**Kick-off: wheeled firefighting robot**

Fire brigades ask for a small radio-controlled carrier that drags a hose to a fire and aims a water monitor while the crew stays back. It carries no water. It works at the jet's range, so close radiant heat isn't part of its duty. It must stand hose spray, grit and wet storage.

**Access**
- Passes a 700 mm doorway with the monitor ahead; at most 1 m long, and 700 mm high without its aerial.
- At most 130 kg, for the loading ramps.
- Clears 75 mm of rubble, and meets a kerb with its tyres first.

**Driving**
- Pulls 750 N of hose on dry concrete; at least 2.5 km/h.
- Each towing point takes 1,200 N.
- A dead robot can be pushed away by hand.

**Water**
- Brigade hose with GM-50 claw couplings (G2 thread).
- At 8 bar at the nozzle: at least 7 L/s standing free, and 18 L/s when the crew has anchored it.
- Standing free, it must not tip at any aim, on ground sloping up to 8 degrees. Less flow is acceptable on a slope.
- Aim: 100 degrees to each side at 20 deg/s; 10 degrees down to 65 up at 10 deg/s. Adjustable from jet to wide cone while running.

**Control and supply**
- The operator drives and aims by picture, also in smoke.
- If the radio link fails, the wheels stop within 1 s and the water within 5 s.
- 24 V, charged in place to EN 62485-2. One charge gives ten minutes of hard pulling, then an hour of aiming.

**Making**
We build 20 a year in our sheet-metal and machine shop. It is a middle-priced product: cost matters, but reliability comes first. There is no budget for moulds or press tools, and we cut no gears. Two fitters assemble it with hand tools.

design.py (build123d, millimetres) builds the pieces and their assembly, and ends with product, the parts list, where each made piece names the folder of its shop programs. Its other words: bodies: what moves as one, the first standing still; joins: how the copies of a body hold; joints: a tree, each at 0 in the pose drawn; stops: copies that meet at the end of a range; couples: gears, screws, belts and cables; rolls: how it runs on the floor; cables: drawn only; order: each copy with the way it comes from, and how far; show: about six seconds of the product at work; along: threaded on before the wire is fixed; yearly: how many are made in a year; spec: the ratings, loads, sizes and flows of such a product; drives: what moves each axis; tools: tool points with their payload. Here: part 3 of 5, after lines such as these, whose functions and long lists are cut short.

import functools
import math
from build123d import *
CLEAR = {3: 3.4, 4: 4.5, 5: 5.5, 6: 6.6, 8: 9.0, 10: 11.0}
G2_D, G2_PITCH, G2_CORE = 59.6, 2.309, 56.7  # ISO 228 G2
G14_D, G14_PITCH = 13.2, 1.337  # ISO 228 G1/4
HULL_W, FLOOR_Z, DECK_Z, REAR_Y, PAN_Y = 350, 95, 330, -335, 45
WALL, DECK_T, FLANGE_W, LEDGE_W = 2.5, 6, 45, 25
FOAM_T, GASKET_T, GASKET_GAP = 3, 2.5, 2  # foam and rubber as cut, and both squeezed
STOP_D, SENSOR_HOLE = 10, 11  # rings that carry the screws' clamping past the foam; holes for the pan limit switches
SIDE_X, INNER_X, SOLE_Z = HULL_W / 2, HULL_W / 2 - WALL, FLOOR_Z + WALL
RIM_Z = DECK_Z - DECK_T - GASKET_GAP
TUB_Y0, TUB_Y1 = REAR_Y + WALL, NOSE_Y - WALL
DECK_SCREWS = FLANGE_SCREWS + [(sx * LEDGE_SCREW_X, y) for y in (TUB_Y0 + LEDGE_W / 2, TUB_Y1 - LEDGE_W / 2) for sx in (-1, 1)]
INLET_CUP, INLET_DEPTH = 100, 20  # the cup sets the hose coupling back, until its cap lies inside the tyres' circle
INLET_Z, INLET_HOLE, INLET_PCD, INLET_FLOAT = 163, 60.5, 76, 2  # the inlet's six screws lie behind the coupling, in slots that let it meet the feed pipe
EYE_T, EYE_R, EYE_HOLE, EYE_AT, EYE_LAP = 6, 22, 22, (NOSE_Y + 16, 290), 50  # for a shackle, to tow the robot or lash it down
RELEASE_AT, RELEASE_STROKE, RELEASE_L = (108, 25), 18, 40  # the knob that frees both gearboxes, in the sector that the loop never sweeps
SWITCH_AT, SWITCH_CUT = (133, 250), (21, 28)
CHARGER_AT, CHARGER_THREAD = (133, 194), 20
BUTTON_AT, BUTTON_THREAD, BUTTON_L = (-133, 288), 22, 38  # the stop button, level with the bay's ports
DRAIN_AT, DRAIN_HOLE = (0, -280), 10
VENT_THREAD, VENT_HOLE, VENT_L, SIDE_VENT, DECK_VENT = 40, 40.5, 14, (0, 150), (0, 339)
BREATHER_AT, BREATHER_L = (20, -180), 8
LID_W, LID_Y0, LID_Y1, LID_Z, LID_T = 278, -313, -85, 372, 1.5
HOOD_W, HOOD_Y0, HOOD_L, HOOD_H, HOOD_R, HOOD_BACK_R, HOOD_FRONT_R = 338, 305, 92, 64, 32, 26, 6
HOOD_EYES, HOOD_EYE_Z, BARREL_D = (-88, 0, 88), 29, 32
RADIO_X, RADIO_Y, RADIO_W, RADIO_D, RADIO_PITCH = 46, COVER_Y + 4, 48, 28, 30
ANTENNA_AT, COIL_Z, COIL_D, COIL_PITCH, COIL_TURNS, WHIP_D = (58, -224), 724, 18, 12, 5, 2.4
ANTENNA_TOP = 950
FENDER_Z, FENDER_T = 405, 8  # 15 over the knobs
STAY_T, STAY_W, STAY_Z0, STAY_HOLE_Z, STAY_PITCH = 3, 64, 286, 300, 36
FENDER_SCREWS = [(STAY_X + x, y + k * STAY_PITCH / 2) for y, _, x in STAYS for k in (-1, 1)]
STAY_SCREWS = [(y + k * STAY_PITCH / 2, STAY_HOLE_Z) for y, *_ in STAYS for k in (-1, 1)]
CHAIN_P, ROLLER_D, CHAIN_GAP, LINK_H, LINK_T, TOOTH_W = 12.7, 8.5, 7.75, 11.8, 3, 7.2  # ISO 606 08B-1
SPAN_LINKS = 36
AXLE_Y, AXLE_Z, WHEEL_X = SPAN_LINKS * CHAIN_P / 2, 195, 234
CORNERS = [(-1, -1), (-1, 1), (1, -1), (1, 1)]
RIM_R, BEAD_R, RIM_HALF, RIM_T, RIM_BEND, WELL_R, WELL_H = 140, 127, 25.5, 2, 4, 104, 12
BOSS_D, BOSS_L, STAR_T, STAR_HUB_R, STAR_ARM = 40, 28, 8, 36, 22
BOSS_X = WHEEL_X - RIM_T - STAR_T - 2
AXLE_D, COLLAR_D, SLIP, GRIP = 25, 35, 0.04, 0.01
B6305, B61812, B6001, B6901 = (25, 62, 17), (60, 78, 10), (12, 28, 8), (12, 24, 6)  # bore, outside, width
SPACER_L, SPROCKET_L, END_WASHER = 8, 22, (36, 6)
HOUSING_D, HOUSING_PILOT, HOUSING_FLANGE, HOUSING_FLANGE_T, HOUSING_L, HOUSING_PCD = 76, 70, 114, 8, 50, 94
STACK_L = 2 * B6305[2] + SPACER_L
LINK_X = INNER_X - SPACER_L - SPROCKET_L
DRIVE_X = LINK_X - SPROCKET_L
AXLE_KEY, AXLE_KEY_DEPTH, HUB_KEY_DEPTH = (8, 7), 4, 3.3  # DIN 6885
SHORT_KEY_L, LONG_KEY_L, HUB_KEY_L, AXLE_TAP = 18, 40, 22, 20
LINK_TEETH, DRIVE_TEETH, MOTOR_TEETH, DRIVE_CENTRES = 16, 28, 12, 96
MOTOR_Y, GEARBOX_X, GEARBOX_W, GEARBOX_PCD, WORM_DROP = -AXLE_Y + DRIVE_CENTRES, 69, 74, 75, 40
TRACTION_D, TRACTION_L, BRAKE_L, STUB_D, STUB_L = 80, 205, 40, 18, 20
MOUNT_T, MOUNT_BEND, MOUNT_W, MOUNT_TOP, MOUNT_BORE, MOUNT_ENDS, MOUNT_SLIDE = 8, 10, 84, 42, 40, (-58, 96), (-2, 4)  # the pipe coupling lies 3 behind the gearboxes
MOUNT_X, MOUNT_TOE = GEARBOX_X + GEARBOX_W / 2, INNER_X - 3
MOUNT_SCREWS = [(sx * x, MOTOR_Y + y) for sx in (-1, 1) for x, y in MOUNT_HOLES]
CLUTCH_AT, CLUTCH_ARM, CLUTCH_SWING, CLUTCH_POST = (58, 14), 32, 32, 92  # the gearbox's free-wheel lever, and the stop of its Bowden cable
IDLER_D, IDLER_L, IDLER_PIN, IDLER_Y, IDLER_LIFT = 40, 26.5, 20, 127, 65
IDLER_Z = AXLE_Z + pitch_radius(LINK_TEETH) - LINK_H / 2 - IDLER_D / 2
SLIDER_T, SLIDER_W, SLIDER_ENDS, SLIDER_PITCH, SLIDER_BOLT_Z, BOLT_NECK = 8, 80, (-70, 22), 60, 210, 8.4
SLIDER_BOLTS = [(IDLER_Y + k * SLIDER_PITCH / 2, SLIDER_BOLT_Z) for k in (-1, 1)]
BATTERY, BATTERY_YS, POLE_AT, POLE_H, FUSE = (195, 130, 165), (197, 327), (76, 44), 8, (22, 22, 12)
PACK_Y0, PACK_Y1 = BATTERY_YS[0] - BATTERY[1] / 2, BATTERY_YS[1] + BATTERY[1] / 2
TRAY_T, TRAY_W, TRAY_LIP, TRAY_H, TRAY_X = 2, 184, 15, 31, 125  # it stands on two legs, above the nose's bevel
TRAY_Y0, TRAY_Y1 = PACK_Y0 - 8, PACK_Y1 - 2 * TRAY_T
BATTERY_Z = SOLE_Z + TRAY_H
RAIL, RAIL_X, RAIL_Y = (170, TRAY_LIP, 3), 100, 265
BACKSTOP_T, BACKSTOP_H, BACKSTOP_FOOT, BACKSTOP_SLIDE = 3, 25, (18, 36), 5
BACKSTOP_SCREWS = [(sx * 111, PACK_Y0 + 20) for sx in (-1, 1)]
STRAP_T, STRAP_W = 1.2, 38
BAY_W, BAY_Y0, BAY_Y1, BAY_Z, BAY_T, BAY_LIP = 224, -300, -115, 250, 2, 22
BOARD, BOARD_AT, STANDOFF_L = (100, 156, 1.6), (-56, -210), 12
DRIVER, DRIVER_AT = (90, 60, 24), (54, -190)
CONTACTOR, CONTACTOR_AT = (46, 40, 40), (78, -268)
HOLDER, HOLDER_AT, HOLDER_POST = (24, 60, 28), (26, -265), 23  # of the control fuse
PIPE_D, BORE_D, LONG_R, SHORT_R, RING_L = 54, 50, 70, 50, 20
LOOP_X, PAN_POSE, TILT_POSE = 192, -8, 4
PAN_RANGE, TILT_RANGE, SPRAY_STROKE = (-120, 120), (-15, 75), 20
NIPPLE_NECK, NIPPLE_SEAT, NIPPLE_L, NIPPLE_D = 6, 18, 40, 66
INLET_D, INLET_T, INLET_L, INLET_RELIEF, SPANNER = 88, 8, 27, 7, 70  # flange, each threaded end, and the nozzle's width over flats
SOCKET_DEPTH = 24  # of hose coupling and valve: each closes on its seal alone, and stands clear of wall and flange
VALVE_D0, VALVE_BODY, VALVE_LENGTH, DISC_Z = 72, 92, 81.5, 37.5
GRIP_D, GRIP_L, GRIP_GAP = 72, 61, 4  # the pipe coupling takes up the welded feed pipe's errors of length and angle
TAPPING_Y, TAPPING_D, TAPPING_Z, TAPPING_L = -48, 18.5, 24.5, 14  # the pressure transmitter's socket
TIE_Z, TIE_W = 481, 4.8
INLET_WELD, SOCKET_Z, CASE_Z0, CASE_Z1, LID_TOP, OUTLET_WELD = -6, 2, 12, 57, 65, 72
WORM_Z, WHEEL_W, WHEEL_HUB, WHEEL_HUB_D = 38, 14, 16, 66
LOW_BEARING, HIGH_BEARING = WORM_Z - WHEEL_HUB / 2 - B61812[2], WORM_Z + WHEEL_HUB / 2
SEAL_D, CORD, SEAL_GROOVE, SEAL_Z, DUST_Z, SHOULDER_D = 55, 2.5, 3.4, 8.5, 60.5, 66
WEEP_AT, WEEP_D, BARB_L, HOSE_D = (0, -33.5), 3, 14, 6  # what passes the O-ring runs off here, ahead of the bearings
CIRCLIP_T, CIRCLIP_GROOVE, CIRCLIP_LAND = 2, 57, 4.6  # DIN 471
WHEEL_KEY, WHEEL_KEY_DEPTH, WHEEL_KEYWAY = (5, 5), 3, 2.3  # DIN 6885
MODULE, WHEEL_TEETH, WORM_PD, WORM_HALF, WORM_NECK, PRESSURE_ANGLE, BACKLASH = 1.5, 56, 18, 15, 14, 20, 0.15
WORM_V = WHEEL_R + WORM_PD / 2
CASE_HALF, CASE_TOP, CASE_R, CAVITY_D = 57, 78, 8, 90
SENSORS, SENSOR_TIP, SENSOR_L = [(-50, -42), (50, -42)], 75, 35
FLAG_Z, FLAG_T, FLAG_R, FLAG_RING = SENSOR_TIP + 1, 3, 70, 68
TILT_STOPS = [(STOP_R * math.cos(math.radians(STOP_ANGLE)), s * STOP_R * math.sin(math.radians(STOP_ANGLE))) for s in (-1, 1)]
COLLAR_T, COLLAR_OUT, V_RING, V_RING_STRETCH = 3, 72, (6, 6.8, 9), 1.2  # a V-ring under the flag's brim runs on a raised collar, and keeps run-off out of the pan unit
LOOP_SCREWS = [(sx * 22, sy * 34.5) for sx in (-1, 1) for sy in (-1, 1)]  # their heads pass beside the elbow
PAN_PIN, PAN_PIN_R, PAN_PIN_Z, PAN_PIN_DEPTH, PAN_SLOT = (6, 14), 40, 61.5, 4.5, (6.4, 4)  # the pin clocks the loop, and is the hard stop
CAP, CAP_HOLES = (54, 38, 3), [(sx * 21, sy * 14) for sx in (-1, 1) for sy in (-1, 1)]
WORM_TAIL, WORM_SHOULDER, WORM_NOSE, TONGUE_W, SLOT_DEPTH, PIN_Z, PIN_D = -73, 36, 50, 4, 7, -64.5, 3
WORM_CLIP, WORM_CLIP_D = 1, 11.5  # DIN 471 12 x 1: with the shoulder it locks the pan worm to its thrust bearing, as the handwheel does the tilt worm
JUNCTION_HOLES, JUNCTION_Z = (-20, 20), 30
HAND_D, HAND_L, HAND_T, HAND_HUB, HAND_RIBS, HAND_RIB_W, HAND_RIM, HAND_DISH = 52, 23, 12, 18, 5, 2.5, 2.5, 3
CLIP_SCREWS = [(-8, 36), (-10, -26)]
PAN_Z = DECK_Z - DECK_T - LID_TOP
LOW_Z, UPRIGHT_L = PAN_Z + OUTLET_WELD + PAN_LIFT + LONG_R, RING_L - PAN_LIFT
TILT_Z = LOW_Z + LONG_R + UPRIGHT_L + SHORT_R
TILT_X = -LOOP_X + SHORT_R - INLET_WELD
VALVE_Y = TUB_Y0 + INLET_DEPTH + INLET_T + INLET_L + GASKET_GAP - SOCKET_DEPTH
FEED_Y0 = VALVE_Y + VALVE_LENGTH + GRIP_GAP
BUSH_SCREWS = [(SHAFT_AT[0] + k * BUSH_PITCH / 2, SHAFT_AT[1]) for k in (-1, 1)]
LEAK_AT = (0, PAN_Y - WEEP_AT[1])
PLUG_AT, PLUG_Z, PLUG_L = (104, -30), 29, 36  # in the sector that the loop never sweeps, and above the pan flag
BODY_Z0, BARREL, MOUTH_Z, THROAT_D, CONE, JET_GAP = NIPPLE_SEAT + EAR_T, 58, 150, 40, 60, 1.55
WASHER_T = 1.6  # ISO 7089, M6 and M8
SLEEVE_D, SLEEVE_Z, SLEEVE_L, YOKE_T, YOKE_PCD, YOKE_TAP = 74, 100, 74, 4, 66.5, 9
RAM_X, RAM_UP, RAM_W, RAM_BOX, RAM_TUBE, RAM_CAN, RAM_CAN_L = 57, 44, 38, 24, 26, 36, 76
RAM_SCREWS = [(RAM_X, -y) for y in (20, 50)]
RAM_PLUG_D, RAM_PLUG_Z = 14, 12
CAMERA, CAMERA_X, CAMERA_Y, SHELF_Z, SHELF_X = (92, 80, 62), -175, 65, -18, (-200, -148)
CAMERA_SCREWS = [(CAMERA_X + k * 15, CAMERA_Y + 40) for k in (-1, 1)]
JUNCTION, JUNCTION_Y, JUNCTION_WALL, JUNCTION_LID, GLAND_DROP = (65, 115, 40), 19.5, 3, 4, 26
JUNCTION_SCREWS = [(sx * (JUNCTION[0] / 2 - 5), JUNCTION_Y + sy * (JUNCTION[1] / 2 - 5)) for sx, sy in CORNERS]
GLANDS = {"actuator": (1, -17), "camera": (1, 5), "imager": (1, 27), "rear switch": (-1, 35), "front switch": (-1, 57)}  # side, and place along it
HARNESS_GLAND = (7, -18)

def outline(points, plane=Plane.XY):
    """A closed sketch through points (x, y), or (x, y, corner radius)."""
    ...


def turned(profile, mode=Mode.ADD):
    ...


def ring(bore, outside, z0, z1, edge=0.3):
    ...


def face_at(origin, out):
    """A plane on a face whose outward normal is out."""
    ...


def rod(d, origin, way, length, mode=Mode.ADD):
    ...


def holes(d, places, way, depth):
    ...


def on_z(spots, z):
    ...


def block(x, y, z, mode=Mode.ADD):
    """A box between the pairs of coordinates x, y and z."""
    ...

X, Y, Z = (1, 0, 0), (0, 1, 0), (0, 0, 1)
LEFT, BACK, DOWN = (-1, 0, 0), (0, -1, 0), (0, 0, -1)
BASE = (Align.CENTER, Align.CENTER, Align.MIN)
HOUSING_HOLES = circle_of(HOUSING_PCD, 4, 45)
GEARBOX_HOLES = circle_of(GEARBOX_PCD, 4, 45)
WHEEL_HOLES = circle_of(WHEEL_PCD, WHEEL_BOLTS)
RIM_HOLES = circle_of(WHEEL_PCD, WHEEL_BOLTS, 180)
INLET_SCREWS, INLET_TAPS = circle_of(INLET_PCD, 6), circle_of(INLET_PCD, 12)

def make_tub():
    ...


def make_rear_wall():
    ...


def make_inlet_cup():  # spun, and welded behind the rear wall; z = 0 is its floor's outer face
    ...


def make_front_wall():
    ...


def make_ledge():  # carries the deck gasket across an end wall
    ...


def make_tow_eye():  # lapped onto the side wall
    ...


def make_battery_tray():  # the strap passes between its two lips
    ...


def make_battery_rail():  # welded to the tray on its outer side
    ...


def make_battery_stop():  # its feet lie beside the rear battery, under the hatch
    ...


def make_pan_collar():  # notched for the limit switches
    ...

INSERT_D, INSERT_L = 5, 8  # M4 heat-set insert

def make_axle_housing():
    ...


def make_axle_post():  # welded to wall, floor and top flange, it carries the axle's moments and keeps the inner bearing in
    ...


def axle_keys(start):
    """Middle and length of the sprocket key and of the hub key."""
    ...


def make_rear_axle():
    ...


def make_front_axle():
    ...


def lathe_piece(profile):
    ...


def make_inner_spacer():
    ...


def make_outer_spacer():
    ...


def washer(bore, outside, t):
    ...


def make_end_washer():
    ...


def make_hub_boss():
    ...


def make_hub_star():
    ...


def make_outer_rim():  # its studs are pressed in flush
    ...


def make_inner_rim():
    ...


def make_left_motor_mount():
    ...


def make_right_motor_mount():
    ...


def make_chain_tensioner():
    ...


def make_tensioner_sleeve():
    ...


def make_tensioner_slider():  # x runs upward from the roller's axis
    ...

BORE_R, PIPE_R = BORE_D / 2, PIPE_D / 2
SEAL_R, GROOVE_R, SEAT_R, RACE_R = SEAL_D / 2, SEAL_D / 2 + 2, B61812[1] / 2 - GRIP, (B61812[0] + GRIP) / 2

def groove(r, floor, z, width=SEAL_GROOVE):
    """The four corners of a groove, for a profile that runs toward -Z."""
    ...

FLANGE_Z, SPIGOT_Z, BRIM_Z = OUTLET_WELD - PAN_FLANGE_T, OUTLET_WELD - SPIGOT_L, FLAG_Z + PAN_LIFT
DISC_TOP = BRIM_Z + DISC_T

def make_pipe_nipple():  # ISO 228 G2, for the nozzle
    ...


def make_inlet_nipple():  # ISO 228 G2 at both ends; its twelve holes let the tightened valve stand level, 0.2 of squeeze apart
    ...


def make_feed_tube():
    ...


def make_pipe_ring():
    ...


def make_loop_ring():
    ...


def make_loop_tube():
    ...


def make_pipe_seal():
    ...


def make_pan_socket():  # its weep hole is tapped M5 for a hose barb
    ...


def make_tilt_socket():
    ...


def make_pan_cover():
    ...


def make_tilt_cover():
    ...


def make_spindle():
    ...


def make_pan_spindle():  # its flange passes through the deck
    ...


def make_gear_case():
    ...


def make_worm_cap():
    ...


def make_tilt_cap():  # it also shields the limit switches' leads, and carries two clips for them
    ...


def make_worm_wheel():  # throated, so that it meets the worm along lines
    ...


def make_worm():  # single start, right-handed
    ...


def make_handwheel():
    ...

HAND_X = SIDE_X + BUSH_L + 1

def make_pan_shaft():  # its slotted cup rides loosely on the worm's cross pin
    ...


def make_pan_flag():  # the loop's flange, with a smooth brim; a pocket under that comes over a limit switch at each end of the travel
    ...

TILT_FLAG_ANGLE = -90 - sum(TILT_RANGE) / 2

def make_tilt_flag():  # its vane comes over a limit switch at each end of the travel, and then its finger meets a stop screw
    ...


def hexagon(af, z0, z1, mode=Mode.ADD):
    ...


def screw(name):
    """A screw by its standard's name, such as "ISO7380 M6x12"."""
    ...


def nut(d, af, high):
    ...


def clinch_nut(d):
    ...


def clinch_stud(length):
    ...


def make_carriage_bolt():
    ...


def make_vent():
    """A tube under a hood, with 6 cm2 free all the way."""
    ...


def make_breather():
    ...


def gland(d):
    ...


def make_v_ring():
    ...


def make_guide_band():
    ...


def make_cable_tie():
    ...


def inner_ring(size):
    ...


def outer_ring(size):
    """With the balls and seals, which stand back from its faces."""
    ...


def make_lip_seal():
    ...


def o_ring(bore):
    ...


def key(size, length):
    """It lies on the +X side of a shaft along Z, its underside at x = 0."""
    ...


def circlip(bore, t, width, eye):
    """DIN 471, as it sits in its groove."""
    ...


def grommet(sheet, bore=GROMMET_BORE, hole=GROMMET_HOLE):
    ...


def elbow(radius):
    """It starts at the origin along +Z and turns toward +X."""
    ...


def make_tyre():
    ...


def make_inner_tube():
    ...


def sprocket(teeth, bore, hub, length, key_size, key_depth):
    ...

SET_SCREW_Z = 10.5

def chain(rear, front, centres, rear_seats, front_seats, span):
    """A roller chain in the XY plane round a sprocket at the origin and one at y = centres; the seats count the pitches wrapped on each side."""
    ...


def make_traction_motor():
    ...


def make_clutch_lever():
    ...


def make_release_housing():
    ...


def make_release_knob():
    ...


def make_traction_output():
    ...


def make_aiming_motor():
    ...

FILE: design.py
def make_aiming_output():
    root = WORM_NOSE - CASE_HALF + 0.5
    with BuildPart() as shaft:
        turned([(0, root), (4, root), (4, 4.05), (9.9, 4.05), (9.9, 9.95), (0, 9.95)])
        block((-3.4, 3.4), (0.02 - TONGUE_W / 2, TONGUE_W / 2 - 0.02), (root - SLOT_DEPTH, root))
    return shaft.part


RAM_ROD, PISTON_Z = 12, 28


def make_actuator():
    with BuildPart() as case:
        with BuildSketch():
            with Locations((0, -RAM_UP / 2)):
                SlotCenterToCenter(RAM_UP, RAM_W, rotation=90)
        extrude(amount=RAM_BOX)
        rod(24, (0, 0, RAM_BOX), Z, RAM_TUBE)
        add(Pos(0, -RAM_UP, RAM_BOX) * lathe_piece([(0, 0), (RAM_CAN / 2, 0), (RAM_CAN / 2, RAM_CAN_L, 3), (0, RAM_CAN_L)]))
        holes(18.2, [(0, 0, PISTON_Z - SPRAY_STROKE)], Z, SPRAY_STROKE + 6)
        holes(RAM_ROD + 0.1, [(0, 0, PISTON_Z)], Z, RAM_BOX + RAM_TUBE)
        holes(4, [(0, y, 0) for _, y in RAM_SCREWS], Z, 9)
    return case.part


def make_actuator_plug():
    with BuildPart() as plug:
        rod(RAM_PLUG_D - 4, (RAM_W / 2, -22, RAM_PLUG_Z), X, 8)
        rod(RAM_PLUG_D, (RAM_W / 2 + 9, -14, RAM_PLUG_Z), BACK, 26)
    return plug.part


ROD_END = SLEEVE_Z - YOKE_T - BODY_Z0


def make_actuator_rod():
    return lathe_piece([(0, PISTON_Z), (9, PISTON_Z), (9, PISTON_Z + 6), (RAM_ROD / 2, PISTON_Z + 6), (RAM_ROD / 2, ROD_END), (3, ROD_END), (3, ROD_END - 12), (0, ROD_END - 12)])


CLAW_Z, CLAW_R, COUPLING_R = 50, 56, 41


def claws(way, start):
    """The rim of a coupling half that faces along way, with two claws that reach over the other half's rim, and two notches for that one's."""
    at = lambda points: outline([(r, CLAW_Z + way * z) for r, z in points], Plane.XZ)
    revolve(at([(30, -6), (COUPLING_R + 4, -6), (COUPLING_R + 4, 0), (30, 0)]), Axis.Z)
    hook = at([(COUPLING_R - 4, -22), (CLAW_R - 2, -10), (CLAW_R, -4), (CLAW_R, 9), (CLAW_R - 3, 12), (COUPLING_R + 0.5, 12), (COUPLING_R + 0.5, 6), (COUPLING_R + 4.5, 6), (COUPLING_R + 4.5, 0), (COUPLING_R - 4, 0)])
    for a in (start, start + 180):
        revolve(Rot(0, 0, a - 11) * hook, Axis.Z, 22)
        revolve(Rot(0, 0, a + way * 14) * at([(COUPLING_R, -6), (CLAW_R, -6), (CLAW_R, 0), (COUPLING_R, 0)]), Axis((0, 0, 0), (0, 0, way)), 26, mode=Mode.SUBTRACT)
        revolve(Rot(0, 0, a - 2.5) * at([(30, -30), (COUPLING_R + 1, -30), (CLAW_R - 2, -10), (30, -10)]), Axis.Z, 5)
        revolve(Rot(0, 0, a + 87) * at([(30, -26), (COUPLING_R, -26), (COUPLING_R + 5, -16), (COUPLING_R + 4, -6), (30, -6)]), Axis.Z, 6)


SEAL_SEAT, VALVE_SEAT = INLET_L - WALL + GASKET_GAP, SOCKET_DEPTH
COUPLING_GAP = 5  # to the floor of the inlet's cup


def make_hose_coupling():
    with BuildPart() as head:
        turned([(0, COUPLING_GAP), (COUPLING_R + 1, COUPLING_GAP, 1.5), (COUPLING_R + 1, 26), (COUPLING_R, 28), (COUPLING_R, CLAW_Z), (0, CLAW_Z)])
        claws(1, 40)
        turned([(0, 0), (G2_D / 2, 0), (G2_D / 2, SEAL_SEAT), (BORE_R - 1, SEAL_SEAT), (BORE_R - 1, CLAW_Z), (0, CLAW_Z)], Mode.SUBTRACT)
    return head.part


def make_blank_cap():
    with BuildPart() as cap:
        turned([(BORE_R - 1, CLAW_Z), (COUPLING_R, CLAW_Z), (COUPLING_R, 66), (COUPLING_R - 2, 68), (COUPLING_R - 2, 84, 1), (COUPLING_R - 7, 84), (COUPLING_R - 7, 87), (COUPLING_R - 4, 87),
                (COUPLING_R - 4, 95, 2), (8, 96), (4, 100), (0, 100), (0, 88), (BORE_R - 1, 88)])
        claws(-1, 90)
        block((-25, -14), (-1, 6), (91, 97), Mode.SUBTRACT)
        block((-1.2, 1.2), (-6, 6), (95, 104))
    return cap.part


VALVE_BOX = ((-106, -52), (-65, 45), (4.5, 74.5))


def make_water_valve():
    """The flow runs along +Z, from the threaded end to the plain one; the actuator stands on -X."""
    with BuildPart() as valve:
        block(*VALVE_BOX)
        fillet(valve.edges().filter_by(Axis.X), 8)
        turned([(0, 0), (VALVE_D0 / 2, 0, 1), (VALVE_D0 / 2, VALVE_SEAT), (VALVE_BODY / 2, VALVE_SEAT, 2), (VALVE_BODY / 2, 2 * DISC_Z - VALVE_SEAT, 2),
                (PIPE_R, 2 * DISC_Z - VALVE_SEAT), (PIPE_R, VALVE_LENGTH, 0.5), (0, VALVE_LENGTH)])
        rod(26, (0, 0, DISC_Z), LEFT, 56)
        holes(G2_D, [(0, 0, 0)], Z, VALVE_SEAT)
        holes(BORE_D, [(0, 0, 0)], Z, VALVE_LENGTH)
        holes(10.1, [(35, 0, DISC_Z)], LEFT, 105)
    return valve.part


def make_valve_disc():
    with BuildPart() as disc:
        Sphere(BORE_R - 0.03)
        Box(BORE_D, BORE_D, 5, mode=Mode.INTERSECT)
        rod(10, (34.9, 0, 0), LEFT, 104.8)
    return disc.part


def make_pipe_coupling():
    half, land = GRIP_L / 2, GRIP_L / 2 - 18
    with BuildPart() as coupling:
        block((GRIP_D / 2 - 4, GRIP_D / 2 + 20), (-16, 16), (4 - half, half - 4))
        for z in (-14, 14):
            rod(13, (GRIP_D / 2 + 11, -16, z), BACK, 8)
        turned([(PIPE_R, -half, 0.5), (GRIP_D / 2, -half, 4), (GRIP_D / 2, half, 4), (PIPE_R, half, 0.5), (PIPE_R, land), (PIPE_R + 2, land), (PIPE_R + 2, -land), (PIPE_R, -land)])
    return coupling.part


TRANSMITTER_L = 54


def make_pressure_transmitter():
    with BuildPart() as transmitter:
        turned([(0, -12), (G14_D / 2, -12, 1), (G14_D / 2, 0), (10.5, 0), (10.5, 38, 1), (7, 38), (7, TRANSMITTER_L, 1), (0, TRANSMITTER_L)])
        hexagon(22, 0, 9)
    return transmitter.part


def make_hose_barb():
    with BuildPart() as barb:
        turned([(0, -5), (2.5, -5), (2.5, 0), (2, 0), (2, BARB_L, 0.4), (0, BARB_L)])
        hexagon(7, 0, 4)
        holes(2.5, [(0, 0, -5)], Z, BARB_L + 5)
    return barb.part


POLE_TOPS = [(s * POLE_AT[0], POLE_AT[1], BATTERY[2] + POLE_H) for s in (-1, 1)]


def make_battery():
    with BuildPart() as battery:
        Box(*BATTERY, align=BASE)
        fillet(battery.edges(), 4)
        for s in (-1, 1):
            rod(16, (s * POLE_AT[0], POLE_AT[1], BATTERY[2]), Z, POLE_H)
            block((s * BATTERY[0] / 2, s * (BATTERY[0] / 2 - 10)), (-42, 42), (BATTERY[2] - 40, BATTERY[2] - 14), Mode.SUBTRACT)
        holes(6, POLE_TOPS, DOWN, 10)
    return battery.part


def make_battery_strap():  # lengthwise round both batteries and the tray, its buckle under the hatch
    top = BATTERY[2]
    inside = outline([(PACK_Y0, top, 4), (TRAY_Y0, 0), (TRAY_Y0, -TRAY_T), (TRAY_Y1, -TRAY_T), (PACK_Y1, TRAY_T), (PACK_Y1, top, 4)], Plane.YZ)
    with BuildPart() as strap:
        extrude(Face(inside.face().outer_wire().offset_2d(STRAP_T)), STRAP_W / 2, both=True)
        extrude(inside, STRAP_W / 2, both=True, mode=Mode.SUBTRACT)
        block((-STRAP_W / 2 - 5, STRAP_W / 2 + 5), (BATTERY_YS[0] - 28, BATTERY_YS[0] + 28), (top, top + 14))
    return strap.part


def boxed(size, tapped, extras=()):
    """A cased unit that stands on z = 0, with M4 holes in its underside and further blocks (x, y, z ranges)."""
    with BuildPart() as unit:
        Box(*size, align=BASE)
        fillet(unit.edges().filter_by(Axis.Z), 3)
        for extra in extras:
            block(*extra)
        holes(4, on_z(tapped, 0), Z, 9)
    return unit.part


def pair(x, y=0):
    return [(-x, -y), (x, y)]


def make_traction_driver():
    top = DRIVER[2]
    return boxed(DRIVER, pair(35), [((-42, 42), (16, 28), (top, top + 10)), ((-42, -10), (-28, -20), (top, top + 8))] + [((x - 1, x + 1), (-16, 10), (top, top + 8)) for x in range(-36, 37, 9)])


def make_contactor():
    return boxed(CONTACTOR, pair(15), [((x - 5, x + 5), (-5, 5), (CONTACTOR[2], CONTACTOR[2] + 10)) for x in (-12, 12)])


def make_fuse_holder():
    top = HOLDER[2]
    return boxed(HOLDER, pair(0, 20), [((-5, 5), (y - 5, y + 5), (top, top + 12)) for y in (-HOLDER_POST, HOLDER_POST)] + [((-6, 6), (-12, 12), (top, top + 3))])


def make_main_fuse():
    with BuildPart() as fuse:
        Box(*FUSE, align=BASE)
        holes(CLEAR[6], [(0, 0, 0)], Z, FUSE[2])
    return fuse.part


def make_receiver():
    return boxed((RADIO_W, RADIO_D, 95), pair(RADIO_PITCH / 2))


def make_video_transmitter():
    return boxed((RADIO_W, RADIO_D, 80), pair(RADIO_PITCH / 2), [((-5, 5), (-5, 5), (80, 190))])


def make_antenna():
    z0, z1, top = COIL_Z - LID_Z, COIL_Z - LID_Z + COIL_TURNS * COIL_PITCH, ANTENNA_TOP - LID_Z
    turn = Edge.make_helix(COIL_PITCH, COIL_PITCH, COIL_D / 2)
    coil = Solid.sweep(Face(Wire.make_circle(WHIP_D / 2, Plane(turn @ 0, z_dir=turn % 0))), Wire([turn]), is_frenet=True)
    with BuildPart() as antenna:
        turned([(0, -12), (5, -12), (5, 0), (13, 0), (13, 6), (6, 16), (4, 42), (WHIP_D / 2, 46), (WHIP_D / 2, z0), (0, z0)])
        turned([(0, z1), (WHIP_D / 2, z1), (WHIP_D / 2, top - 8), (2.5, top - 8), (2.5, top, 1), (0, top)])
        for z in (z0, z1):
            block((-1.6, COIL_D / 2 + 1.6), (-1.5, 1.5), (z - 1.6, z + 1.6))
        add([Pos(0, 0, z0 + k * COIL_PITCH) * coil for k in range(COIL_TURNS)])
    return antenna.part


def make_rocker_switch():
    w, h = SWITCH_CUT[0] / 2, SWITCH_CUT[1] / 2
    with BuildPart() as switch:
        block((-w - 2, w + 2), (-h - 2, h + 2), (0, 3))
        block((0.1 - w, w - 0.1), (0.1 - h, h - 0.1), (-18, 0))
        for s in (-1, 1):
            extrude(outline([(s * (h - 0.2), -WALL), (s * (h + 0.6), -WALL), (s * (h - 0.2), -10)], Plane.YZ), 4, both=True)
    return switch.part


def make_rocker():
    with BuildPart() as rocker:
        extrude(outline([(-11, 3), (11, 3), (11, 10), (0, 5.5), (-11, 4)], Plane.YZ), 8, both=True)
    return rocker.part


def make_charging_socket():
    with BuildPart() as socket:
        turned([(0, -16), (CHARGER_THREAD / 2, -16), (CHARGER_THREAD / 2, 0), (13, 0), (13, 4, 1), (10, 4), (10, 8, 0.5), (0, 8)])
        holes(3, on_z(pair(4), 8), DOWN, 14)
    return socket.part


def make_socket_cap():
    return lathe_piece([(9.6, 4), (12, 4), (12, 10, 1.5), (0, 10), (0, 8), (9.6, 8)])


def make_stop_switch():
    r = BUTTON_THREAD / 2
    return lathe_piece([(0, -BUTTON_L), (10, -BUTTON_L, 1), (10, -12), (r, -12), (r, 0), (24, 0), (24, 3, 1), (8, 3), (8, 14), (0, 14)])


def make_stop_button():
    return lathe_piece([(0, 14), (12, 14), (20, 20), (20, 27, 3), (0, 27)])


def make_harness_plug():
    with BuildPart() as plug:
        turned([(0, -13), (10, -13), (10, 4), (11.5, 4), (11.5, PLUG_Z + 10, 3), (0, PLUG_Z + 10)])
        rod(18, (0, 0, PLUG_Z), LEFT, PLUG_L)
        hexagon(24, 0, 4)
    return plug.part


def eye_unit(length, lens):
    """A lamp or camera with an M32 barrel, which looks along +Z."""
    return lathe_piece([(0, -length), (BARREL_D / 2, -length, 1), (BARREL_D / 2, 0), (21, 0), (21, 5, 1.5), (lens / 2, 5), (lens / 2, 3.5), (0, 3.5)])


def bullet(d, length, tap):
    """A pod with a round back that is tapped in its middle; it looks along +Z."""
    r = d / 2
    with BuildPart() as pod:
        revolve(outline([(0, 0), (r, 0, 0.7 * r), *groove(r, r - 0.8, 0.7 * r + 2, 1)[::-1], (r, length - 8), (r + 1, length - 8), (r + 1, length), (r - 3, length), (r - 3, length - 2), (0, length - 2)], Plane.XZ), Axis.Z)
        holes(tap, [(0, 0, 0)], Z, 9)
    return pod.part


def make_aiming_camera():
    w, length, h = CAMERA
    with BuildPart() as camera:
        with BuildSketch(Plane.XZ):
            with Locations((0, h / 2)):
                RectangleRounded(w, h, 0.46 * h)
        extrude(amount=-length)
        fillet(camera.faces().sort_by(Axis.Y)[0].edges(), 0.42 * h)
        holes(44, [(0, length, h / 2)], BACK, 3)
        holes(4, [(x - CAMERA_X, y - CAMERA_Y, 0) for x, y in CAMERA_SCREWS], Z, 9)
    return camera.part


def make_camera_visor():
    w, length, h = CAMERA
    with BuildPart() as visor:
        with BuildSketch(Plane.XZ.offset(-30)):
            with BuildLine():
                ThreePointArc((-w / 2, h - 10), (0, h + 6), (w / 2, h - 10))
                ThreePointArc((-w / 2, h - 12), (0, h + 4), (w / 2, h - 12))
                Line((-w / 2, h - 10), (-w / 2, h - 12))
                Line((w / 2, h - 10), (w / 2, h - 12))
            make_face()
        extrude(amount=20 - length)
        for y in (44, 68):
            rod(10, (0, y, h), Z, 5)
    return visor.part


BOX_HALF, BOX_BACK, BOX_FRONT, BOX_RIM = JUNCTION[0] / 2, JUNCTION_Y - JUNCTION[1] / 2, JUNCTION_Y + JUNCTION[1] / 2, JUNCTION_LID - JUNCTION[2]
ENTRIES = {**{name: Plane((s * BOX_HALF, y, -GLAND_DROP), Y, (s, 0, 0)) for name, (s, y) in GLANDS.items()}, "tilt motor": Plane((0, BOX_FRONT, -GLAND_DROP), X, Y)}

HARNESS_ENTRY = Plane((HARNESS_GLAND[0], BOX_BACK, HARNESS_GLAND[1]), Z, BACK)


def box_plan(inset):
    with BuildSketch() as plan:
        with Locations((0, JUNCTION_Y)):
            RectangleRounded(JUNCTION[0] - 2 * inset, JUNCTION[1] - 2 * inset, 5 - inset)
    return plan.sketch


def make_junction_box():
    """It opens downward; two terminal strips stand between the rows of glands."""
    t = JUNCTION_WALL
    with BuildPart() as box:
        extrude(box_plan(0), -BOX_RIM, dir=DOWN)
        extrude(Pos(0, 0, -t) * box_plan(t), -BOX_RIM, dir=DOWN, mode=Mode.SUBTRACT)
        for at in on_z(JUNCTION_SCREWS, -t):
            rod(9, at, DOWN, -BOX_RIM - t)
        for s in (-1, 1):
            block((s * 7, s * 17), (JUNCTION_Y - 38, JUNCTION_Y + 38), (-t, -t - 14))
        block((6 - BOX_HALF, -8), (BOX_BACK - 1.5, BOX_BACK), (BOX_RIM + 6, -8))
        holes(4, on_z(JUNCTION_SCREWS, BOX_RIM), Z, 9)
        holes(CLEAR[4], [(0, u, 0) for u in JUNCTION_HOLES], DOWN, t)
        for d, entry in [*[(12.2, entry) for entry in ENTRIES.values()], (20.2, HARNESS_ENTRY)]:
            holes(d, [entry.origin], -entry.z_dir, t)
    return box.part


def make_junction_lid():
    with BuildPart() as lid:
        extrude(box_plan(0), JUNCTION_LID, dir=DOWN)
        holes(CLEAR[4], on_z(JUNCTION_SCREWS, 0), DOWN, JUNCTION_LID)
    return lid.part


SPLITTER_IN, SPLITTER_OUT, SPLITTER_LUG = (-22, 12, 26), (18, 12, 7), 3


def make_lead_splitter():
    (x, y, z), end = SPLITTER_IN, SPLITTER_OUT
    with BuildPart() as splitter:
        block((x - 8, x + 8), (y - 12, y + 9), (0, 15))
        fillet(splitter.edges(), 3)
        rod(11, (x, y, z), DOWN, 12)
        rod(13, end, LEFT, end[0] - x)
        extrude(outline([(-6, -6, 5), (6, -6, 5), (6, y), (-6, y)]), SPLITTER_LUG, dir=Z)
        holes(CLEAR[4], [(0, 0, 0)], Z, SPLITTER_LUG)
    return splitter.part


# ---------------------------------------------------------------- places
def frame(origin, x_dir, z_dir):
    return Plane(origin, x_dir=x_dir, z_dir=z_dir).location


def facing(places, out, within=Location()):
    return [within * face_at(p, out).location for p in places]


def along(place, z):
    return place * Pos(0, 0, z)


FLIP = Rot(180, 0, 0)
AXLES = [Pos(0, sy * AXLE_Y, AXLE_Z) * Rot(0, 90 * sx, 0) for sx, sy in CORNERS]  # z runs outward from the middle of the hull
STARTS = [DRIVE_X if sy < 0 else LINK_X for _, sy in CORNERS]
SIDES = (-1, 1)
MOTORS = [Pos(0, MOTOR_Y, AXLE_Z) * Rot(0, 90 * sx, 0) for sx in SIDES]
IDLERS = [frame((0, IDLER_Y, IDLER_Z), Z, (sx, 0, 0)) for sx in SIDES]
IDLER_X = INNER_X - SLIDER_T - IDLER_L
FUSE_PLACE = Pos(0, BATTERY_YS[0], BATTERY_Z) * Pos(*POLE_TOPS[1])
INLET = frame((0, REAR_Y + INLET_DEPTH, INLET_Z), X, BACK)
VALVE = frame((0, VALVE_Y, INLET_Z), X, Y)
TAPPING = Pos(0, TAPPING_Y, INLET_Z + TAPPING_Z)
PAN = Pos(0, PAN_Y, 0) * Rot(0, 0, PAN_POSE)
TILT = PAN * Pos(TILT_X + OUTLET_WELD, 0, TILT_Z) * Rot(TILT_POSE, 0, 0)
UNITS = [Pos(0, PAN_Y, PAN_Z) * Rot(0, 0, 180), PAN * frame((TILT_X, 0, TILT_Z), Y, X)]  # pan, tilt
ROTORS = [along(PAN, PAN_Z), UNITS[1]]
WORMS = [unit * frame((0, WORM_V, WORM_Z), BACK, X) for unit in UNITS]
SPUN = [WORMS[0] * Rot(0, 0, WHEEL_TEETH * PAN_POSE), WORMS[1]]
HANDWHEELS = [along(SPUN[0], -HAND_X) * FLIP, along(SPUN[1], -CASE_HALF) * FLIP]
TILT_CAP_PLACE = along(WORMS[1], -CASE_HALF) * Rot(0, 180, 0)
BARB = UNITS[0] * Pos(*WEEP_AT, SOCKET_Z) * FLIP
LEAK_L = PAN_Z + SOCKET_Z - 4 - (FLOOR_Z - 4)
VENTS = [face_at((SIDE_X, *SIDE_VENT), X).location, Pos(*DECK_VENT, DECK_Z)]
NOZZLE_AT = TILT * Pos(SHORT_R, SHORT_R, 0) * Rot(-90, 0, 0)
PODS = PAN * Pos(0, 0, TILT_Z) * Rot(TILT_POSE, 0, 0)
SPLITTER = NOZZLE_AT * Pos(*RAM_SCREWS[1], NIPPLE_SEAT) * FLIP
BOX = PAN * Pos(TILT_X + JUNCTION_Z, 0, TILT_Z - CASE_HALF)
GLAND_PLACES, HARNESS_PLACE = {name: BOX * entry.location for name, entry in ENTRIES.items()}, BOX * HARNESS_ENTRY.location
CLUTCHES = [Pos(sx * GEARBOX_X, MOTOR_Y + CLUTCH_AT[0], AXLE_Z + CLUTCH_AT[1]) for sx in SIDES]
RELEASE = Pos(*RELEASE_AT, DECK_Z)
HOOD_FRONT = facing([(x, HOOD_Y0 + HOOD_L, DECK_Z + HOOD_EYE_Z) for x in HOOD_EYES], Y)
SWITCH_PLACE, CHARGER_PLACE, BUTTON_PLACE = (frame((x, REAR_Y, z), X, BACK) for x, z in (SWITCH_AT, CHARGER_AT, BUTTON_AT))
SQUEEZE, FOAM_SQUEEZE = ((t - GASKET_GAP) / 2 for t in (GASKET_T, FOAM_T))

if __name__ == "__main__":
    ledge, tow_eye, rail, pipe_seal = make_ledge(), make_tow_eye(), make_battery_rail(), make_pipe_seal()
    housing, post, inner_spacer, outer_spacer, end_washer = make_axle_housing(), make_axle_post(), make_inner_spacer(), make_outer_spacer(), make_end_washer()
    rear_axle, front_axle, boss, star, outer_rim, inner_rim = make_rear_axle(), make_front_axle(), make_hub_boss(), make_hub_star(), make_outer_rim(), make_inner_rim()
    tyre, inner_tube, lip_seal, vent, guide_band = make_tyre(), make_inner_tube(), make_lip_seal(), make_vent(), make_guide_band()
    idler, idler_sleeve, slider, carriage_bolt = make_chain_tensioner(), make_tensioner_sleeve(), make_tensioner_slider(), make_carriage_bolt()
    short_key, long_key, hub_key, wheel_key = *(key(AXLE_KEY, length) for length in (SHORT_KEY_L, LONG_KEY_L, HUB_KEY_L)), key(WHEEL_KEY, WHEEL_HUB)
    link_sprocket, drive_sprocket = (sprocket(teeth, AXLE_D, 48, SPROCKET_L, AXLE_KEY[0], HUB_KEY_DEPTH) for teeth in (LINK_TEETH, DRIVE_TEETH))
    motor_sprocket = sprocket(MOTOR_TEETH, STUB_D, 32, STUB_L, 6, 2.8)
    link_chain, drive_chain = chain(LINK_TEETH, LINK_TEETH, 2 * AXLE_Y, 4, 4, SPAN_LINKS), chain(DRIVE_TEETH, MOTOR_TEETH, DRIVE_CENTRES, 8, 2, 8)
    traction_motor, traction_output, clutch_lever, battery = make_traction_motor(), make_traction_output(), make_clutch_lever(), make_battery()
    inner, outer = ({size: half(size) for size in (B6305, B61812, B6001, B6901)} for half in (inner_ring, outer_ring))
    long_elbow, short_elbow, gear_case, worm, worm_wheel = elbow(LONG_R), elbow(SHORT_R), make_gear_case(), make_worm(), make_worm_wheel()
    handwheel, aiming_motor, aiming_output, wheel_clip = make_handwheel(), make_aiming_motor(), make_aiming_output(), circlip(CIRCLIP_GROOVE, CIRCLIP_T, 4.5, 2.5)
    swivel_ring, dust_ring, pin = o_ring(SEAL_D - 1), o_ring(SHOULDER_D - 4), lathe_piece([(0, 0), (PIN_D / 2, 0, 0.3), (PIN_D / 2, HAND_HUB, 0.3), (0, HAND_HUB)])
    sensor, sensor_nut = lathe_piece([(0, -SENSOR_L), (4, -SENSOR_L, 0.5), (4, 0, 0.5), (0, 0)]), nut(8, 13, 4)
    deck_nut, m6_clinch, m8_nut, m10_nut, m20_nut, m32_nut = clinch_nut(5), clinch_nut(6), nut(8, 13, 9.2), nut(10, 16, 8.4), nut(20, 24, 4), nut(BARREL_D, 36, 5)
    wide_washer, insert, standoff = washer(6.4, 18, 1.6), lathe_piece(ring(4, INSERT_D, -INSERT_L, 0, 0.1)), washer(3, 4.2, STANDOFF_L)
    bay_grommet, sensor_grommet, head_lamp, stop = grommet(BAY_T), grommet(DECK_T, 8, SENSOR_HOLE), eye_unit(30, 34), washer(5.3, STOP_D, GASKET_GAP)
    m6_washer, m8_washer, lid_washer, heavy_washer, idler_washer = washer(6.4, 12, WASHER_T), washer(8.4, 16, WASHER_T), washer(5.3, 15, 1.2), washer(8.4, 21, 4), washer(8.4, 24, 2)
    m4_washer, tie_spacer, m6_nut, m40_nut, drain_grommet = washer(4.3, 9, 0.8), washer(6.4, 12, 2.5), nut(6, 10, 7), nut(VENT_THREAD, 46, 5), grommet(WALL, HOSE_D, DRAIN_HOLE)
    rim_stud, wheel_stud, lead_gland, m12_nut = clinch_stud(12), clinch_stud(20), gland(12), nut(12, 15, 2.8)
    assembly = Compound(children=[
        Location() * make_tub(),  # Tub-1
        frame((0, TUB_Y0, 0), X, BACK) * make_rear_wall(),  # Rear wall-1
        Location() * make_front_wall(),  # Front wall-1
        INLET * make_inlet_cup(),  # Inlet cup-1
        *[Pos(0, y, RIM_Z - WALL) * Rot(0, 0, a) * ledge for y, a in ((TUB_Y0, 0), (TUB_Y1, 180))],  # Ledge
        *[frame((x, *EYE_AT), Y, X) * tow_eye for x in (-SIDE_X - EYE_T, SIDE_X)],  # Tow eye
        Pos(0, 0, SOLE_Z) * make_battery_tray(),  # Battery tray-1
        *[frame((x, RAIL_Y, BATTERY_Z), Y, X) * rail for x in (-RAIL_X - RAIL[2], RAIL_X)],  # Battery rail
        *[p * deck_nut for p in facing(on_z(DECK_SCREWS, RIM_Z - WALL), DOWN)],  # Deck nut
        *[p * deck_nut for p in facing([(INNER_X, y, z) for y, z in BUSH_SCREWS], LEFT)],  # Bearing nut
        *[p * m6_clinch for p in facing([(-INNER_X, y, z) for y, z in STAY_SCREWS], X) + facing(on_z(FENDER_SCREWS, FENDER_Z - STAY_T), DOWN)],  # Stay nut
        *[Pos(*at, FLOOR_Z) * drain_grommet for at in (DRAIN_AT, LEAK_AT)],  # Drain grommet
        *[p * vent for p in VENTS],  # Vent
        *[along(p, -t) * FLIP * m40_nut for p, t in zip(VENTS, (WALL, DECK_T))],  # Vent nut
        Pos(*BREATHER_AT, LID_Z) * make_breather(),  # Breather-1
        Pos(*BREATHER_AT, LID_Z - LID_T) * FLIP * m12_nut,  # Breather nut-1
        SWITCH_PLACE * make_rocker_switch(),  # Main switch-1
        SWITCH_PLACE * make_rocker(),  # Switch rocker-1
        BUTTON_PLACE * make_stop_switch(),  # Stop switch-1
        BUTTON_PLACE * make_stop_button(),  # Stop button-1
        along(BUTTON_PLACE, -WALL) * FLIP * nut(BUTTON_THREAD, 27, 4),  # Button nut-1
        CHARGER_PLACE * make_charging_socket(),  # Charging socket-1
        CHARGER_PLACE * make_socket_cap(),  # Socket cap-1
        along(CHARGER_PLACE, -WALL) * FLIP * m20_nut,  # Socket nut-1
        Pos(*PLUG_AT, DECK_Z - DECK_T) * FLIP * m20_nut,  # Socket nut-2
        along(RELEASE, -DECK_T) * FLIP * m20_nut,  # Socket nut-3
        along(HARNESS_PLACE, -JUNCTION_WALL) * FLIP * m20_nut,  # Socket nut-4
        *[along(a, INNER_X) * housing for a in AXLES],  # Axle housing
        *[frame((sx * INNER_X, sy * AXLE_Y, AXLE_Z), Z, (-sx, 0, 0)) * post for sx, sy in CORNERS],  # Axle post
        *[a * Pos(x, y, SIDE_X + HOUSING_FLANGE_T) * m8_washer for a in AXLES for x, y in HOUSING_HOLES],  # Housing washer
        *[a * Pos(x, y, SIDE_X + HOUSING_FLANGE_T + WASHER_T) * screw("ISO4017 M8x20") for a in AXLES for x, y in HOUSING_HOLES],  # Housing bolt
        *[along(a, INNER_X + STACK_L) * lip_seal for a in AXLES],  # Lip seal
        *[along(a, INNER_X + z) * outer[B6305] for a in AXLES for z in (0, STACK_L - B6305[2])],  # Axle bearing outer ring
        *[along(a, INNER_X + z) * inner[B6305] for a in AXLES for z in (0, STACK_L - B6305[2])],  # Axle bearing inner ring
        *[along(a, INNER_X + B6305[2]) * outer_spacer for a in AXLES],  # Outer spacer
        *[along(a, INNER_X + z) * inner_spacer for a in AXLES for z in (-SPACER_L, B6305[2])],  # Inner spacer
        *[a * rear_axle for a in AXLES[0::2]],  # Rear axle
        *[a * front_axle for a in AXLES[1::2]],  # Front axle
        *[a * Pos(AXLE_D / 2 - AXLE_KEY_DEPTH, 0, axle_keys(LINK_X)[1][0]) * hub_key for a in AXLES],  # Hub key
        *[a * Pos(AXLE_D / 2 - AXLE_KEY_DEPTH, 0, axle_keys(DRIVE_X)[0][0]) * long_key for a in AXLES[0::2]],  # Rear key
        *[a * Pos(AXLE_D / 2 - AXLE_KEY_DEPTH, 0, axle_keys(LINK_X)[0][0]) * short_key for a in AXLES[1::2]],  # Front key
        *[along(a, LINK_X) * link_sprocket for a in AXLES],  # Link sprocket
        *[along(a, DRIVE_X) * drive_sprocket for a in AXLES[0::2]],  # Drive sprocket
        *[along(a, z) * end_washer for a, start in zip(AXLES, STARTS) for z in (start - END_WASHER[1], BOSS_X + BOSS_L)],  # End washer
        *[along(a, start - END_WASHER[1]) * FLIP * screw("ISO4017 M10x20") for a, start in zip(AXLES, STARTS)],  # Axle bolt
        *[along(a, BOSS_X + BOSS_L + END_WASHER[1]) * screw("ISO7380 M10x20") for a in AXLES],  # Wheel screw
        *[along(a, BOSS_X) * boss for a in AXLES],  # Hub boss
        *[along(a, WHEEL_X - RIM_T - STAR_T) * star for a in AXLES],  # Hub star
        *[along(a, WHEEL_X) * outer_rim for a in AXLES],  # Outer rim
        *[along(a, WHEEL_X) * FLIP * inner_rim for a in AXLES],  # Inner rim
        *[along(a, WHEEL_X) * tyre for a in AXLES],  # Tyre
        *[along(a, WHEEL_X) * inner_tube for a in AXLES],  # Inner tube
        *[a * Pos(x, y, WHEEL_X + RIM_T) * FLIP * rim_stud for a in AXLES for x, y in RIM_HOLES],  # Rim stud
        *[a * Pos(x, y, WHEEL_X - RIM_T) * FLIP * m6_nut for a in AXLES for x, y in RIM_HOLES],  # Rim nut
        *[a * Pos(x, y, WHEEL_X + RIM_T) * FLIP * wheel_stud for a in AXLES for x, y in WHEEL_HOLES],  # Wheel stud
        *[a * Pos(x, y, WHEEL_X - RIM_T - STAR_T) * FLIP * m6_nut for a in AXLES for x, y in WHEEL_HOLES],  # Wheel nut
        Pos(0, MOTOR_Y, SOLE_Z) * make_left_motor_mount(),  # Left motor mount-1
        Pos(0, MOTOR_Y, SOLE_Z) * make_right_motor_mount(),  # Right motor mount-1
        *[p * heavy_washer for p in facing(on_z(MOUNT_SCREWS, FLOOR_Z), DOWN)],  # Mount washer
        *[p * screw("ISO7380 M8x16") for p in facing(on_z(MOUNT_SCREWS, FLOOR_Z - 4), DOWN)],  # Mount screw
        *[Pos(sx * GEARBOX_X, MOTOR_Y, AXLE_Z) * traction_motor for sx in SIDES],  # Traction motor
        *[along(m, GEARBOX_X) * traction_output for m in MOTORS],  # Traction output
        *[p * clutch_lever for p in CLUTCHES],  # Clutch lever
        RELEASE * make_release_housing(),  # Release housing-1
        RELEASE * make_release_knob(),  # Release knob-1
        *[m * Pos(x, y, MOUNT_X + MOUNT_T) * screw("ISO10642 M6x16") for m in MOTORS for x, y in GEARBOX_HOLES],  # Gearbox screw
        *[along(m, DRIVE_X + TOOTH_W) * FLIP * motor_sprocket for m in MOTORS],  # Motor sprocket
        *[m * Pos(0, -STUB_D / 2 - 6, DRIVE_X + TOOTH_W - SET_SCREW_Z) * Rot(90, 0, 0) * screw("ISO4026 M6x6") for m in MOTORS],  # Set screw
        *[along(a, LINK_X + TOOTH_W / 2) * link_chain for a in AXLES[0::2]],  # Link chain
        *[along(a, DRIVE_X + TOOTH_W / 2) * drive_chain for a in AXLES[0::2]],  # Drive chain
        *[along(p, INNER_X - SLIDER_T) * slider for p in IDLERS],  # Tensioner slider
        *[along(p, IDLER_X) * idler_sleeve for p in IDLERS],  # Tensioner sleeve
        *[along(p, IDLER_X + 0.25) * idler for p in IDLERS],  # Chain tensioner
        *[along(p, IDLER_X - 2) * FLIP * screw("ISO4017 M8x35") for p in IDLERS],  # Tensioner bolt
        *[along(p, IDLER_X) * FLIP * idler_washer for p in IDLERS],  # Tensioner washer
        *[frame((sx * SIDE_X, y, z), Z, (sx, 0, 0)) * carriage_bolt for sx in SIDES for y, z in SLIDER_BOLTS],  # Slider bolt
        *[frame((sx * (INNER_X - SLIDER_T), y, z), Z, (-sx, 0, 0)) * m8_washer for sx in SIDES for y, z in SLIDER_BOLTS],  # Slider washer
        *[frame((sx * (INNER_X - SLIDER_T - WASHER_T), y, z), Z, (-sx, 0, 0)) * m8_nut for sx in SIDES for y, z in SLIDER_BOLTS],  # Tensioner nut
        *[Pos(0, y, BATTERY_Z) * Rot(0, 0, a) * battery for y, a in zip(BATTERY_YS, (0, 180))],  # Battery
        Pos(0, 0, BATTERY_Z) * make_battery_strap(),  # Battery strap-1
        Pos(0, 0, BATTERY_Z) * make_battery_stop(),  # Battery stop-1
        *[p * m6_clinch for p in facing(on_z(BACKSTOP_SCREWS, BATTERY_Z - TRAY_T), DOWN)],  # Tray nut
        *[Pos(x, y, BATTERY_Z + BACKSTOP_T) * screw("ISO7380 M6x10") for x, y in BACKSTOP_SCREWS],  # Floor screw
        FUSE_PLACE * make_main_fuse(),  # Main fuse-1
        along(FUSE_PLACE, FUSE[2]) * screw("ISO4017 M6x20"),  # Fuse bolt-1
        along(INLET, -WALL - INLET_T / 2) * make_inlet_nipple(),  # Inlet nipple-1
        *[INLET * Pos(x, y) * screw("ISO7380 M5x10") for x, y in INLET_SCREWS],  # Inlet screw
        NOZZLE_AT * make_pipe_nipple(),  # Pipe nipple-1
        *[along(p, z - SQUEEZE) * pipe_seal for p, z in ((INLET, INLET_L - WALL), (NOZZLE_AT, NIPPLE_L), (VALVE, VALVE_SEAT - GASKET_GAP), (ROTORS[0], SPIGOT_Z - GASKET_GAP))],  # Pipe seal
        INLET * make_hose_coupling(),  # Hose coupling-1
        INLET * make_blank_cap(),  # Blank cap-1
        VALVE * make_water_valve(),  # Water valve-1
        along(VALVE, DISC_Z) * make_valve_disc(),  # Valve disc-1
        along(VALVE, VALVE_LENGTH + GRIP_GAP / 2) * make_pipe_coupling(),  # Pipe coupling-1
        frame((0, FEED_Y0, INLET_Z), Z, Y) * make_feed_tube(),  # Feed tube-1
        TAPPING * washer(G14_D, TAPPING_D, TAPPING_L),  # Weld socket-1
        along(TAPPING, TAPPING_L) * make_pressure_transmitter(),  # Pressure transmitter-1
        frame((0, PAN_Y - LONG_R, INLET_Z), Z, Y) * long_elbow,  # Long elbow-1
        PAN * frame((0, 0, LOW_Z - LONG_R), LEFT, Z) * long_elbow,  # Long elbow-2
        PAN * frame((LONG_R - LOOP_X, 0, LOW_Z), Z, LEFT) * long_elbow,  # Long elbow-3
        PAN * Pos(-LOOP_X, 0, TILT_Z - SHORT_R) * short_elbow,  # Short elbow-1
        TILT * frame((0, 0, 0), Y, X) * short_elbow,  # Short elbow-2
        Pos(0, PAN_Y, INLET_Z + LONG_R) * make_pipe_ring(),  # Pipe ring-1
        PAN * Pos(-LOOP_X, 0, LOW_Z + LONG_R) * make_loop_ring(),  # Loop ring-1
        PAN * frame((-LONG_R, 0, LOW_Z), Z, LEFT) * make_loop_tube(),  # Loop tube-1
        PAN * Pos(-LOOP_X, 0, TIE_Z - TIE_W / 2) * Rot(0, 0, -95) * make_cable_tie(),  # Cable tie-1
        UNITS[0] * make_pan_socket(),  # Pan socket-1
        UNITS[1] * make_tilt_socket(),  # Tilt socket-1
        BARB * make_hose_barb(),  # Hose barb-1
        along(BARB, 4) * washer(4, HOSE_D, LEAK_L),  # Leak hose-1
        UNITS[0] * make_pan_cover(),  # Pan cover-1
        UNITS[1] * make_tilt_cover(),  # Tilt cover-1
        ROTORS[0] * make_pan_flag(),  # Pan flag-1
        Pos(0, PAN_Y, DECK_Z) * make_pan_collar(),  # Pan collar-1
        along(PAN, DECK_Z + COLLAR_T) * make_v_ring(),  # Pan seal-1
        *[ROTORS[0] * Pos(x, y, DISC_TOP) * screw("ISO10642 M6x25") for x, y in LOOP_SCREWS],  # Loop screw
        ROTORS[0] * Pos(0, -PAN_PIN_R, PAN_PIN_Z) * lathe_piece([(0, 0), (PAN_PIN[0] / 2, 0, 0.6), (PAN_PIN[0] / 2, PAN_PIN[1], 0.6), (0, PAN_PIN[1])]),  # Stop pin-1
        TILT * frame((FLAG_Z - OUTLET_WELD, 0, 0), Y, X) * Rot(0, 0, TILT_FLAG_ANGLE) * make_tilt_flag(),  # Tilt flag-1
        *[UNITS[1] * Pos(x, y, LID_TOP) * m6_washer for x, y in TILT_STOPS],  # Stop washer
        *[UNITS[1] * Pos(x, y, LID_TOP + WASHER_T) * screw("ISO4762 M6x8") for x, y in TILT_STOPS],  # Stop screw
        *[u * gear_case for u in UNITS],  # Gear case
        ROTORS[0] * make_pan_spindle(),  # Pan spindle-1
        ROTORS[1] * make_spindle(),  # Spindle-1
        *[along(u, SEAL_Z) * swivel_ring for u in UNITS],  # Swivel O-ring
        *[along(u, DUST_Z) * dust_ring for u in UNITS],  # Dust O-ring
        *[along(u, z) * outer[B61812] for u in UNITS for z in (LOW_BEARING, HIGH_BEARING)],  # Swivel bearing outer ring
        *[along(u, z) * inner[B61812] for u in UNITS for z in (LOW_BEARING, HIGH_BEARING)],  # Swivel bearing inner ring
        *[along(u, LOW_BEARING - CIRCLIP_T) * wheel_clip for u in ROTORS],  # Circlip
        *[u * Pos(RACE_R - WHEEL_KEY_DEPTH, 0, WORM_Z) * wheel_key for u in ROTORS],  # Wheel key
        *[along(u, WORM_Z) * worm_wheel for u in ROTORS],  # Worm wheel
        *[w * worm for w in SPUN],  # Worm
        *[along(w, -CASE_HALF) * outer[B6001] for w in WORMS],  # Thrust bearing outer ring
        *[along(w, -CASE_HALF) * inner[B6001] for w in WORMS],  # Thrust bearing inner ring
        along(SPUN[0], -CASE_HALF - WORM_CLIP) * circlip(WORM_CLIP_D, WORM_CLIP, 1.8, 1.7),  # Worm circlip-1
        *[along(w, WORM_SHOULDER) * outer[B6901] for w in WORMS],  # Worm bearing outer ring
        *[along(w, WORM_SHOULDER) * inner[B6901] for w in WORMS],  # Worm bearing inner ring
        along(WORMS[0], -CASE_HALF) * FLIP * make_worm_cap(),  # Worm cap-1
        TILT_CAP_PLACE * make_tilt_cap(),  # Tilt cap-1
        *[TILT_CAP_PLACE * Pos(x, y, CAP[2]) * screw("ISO4762 M4x8") for x, y in CLIP_SCREWS],  # Clip screw
        *[w * Pos(x, y, -CASE_HALF - CAP[2]) * FLIP * screw("ISO7380 M4x10") for w in WORMS for x, y in CAP_HOLES],  # Cap screw
        SPUN[0] * FLIP * make_pan_shaft(),  # Pan shaft-1
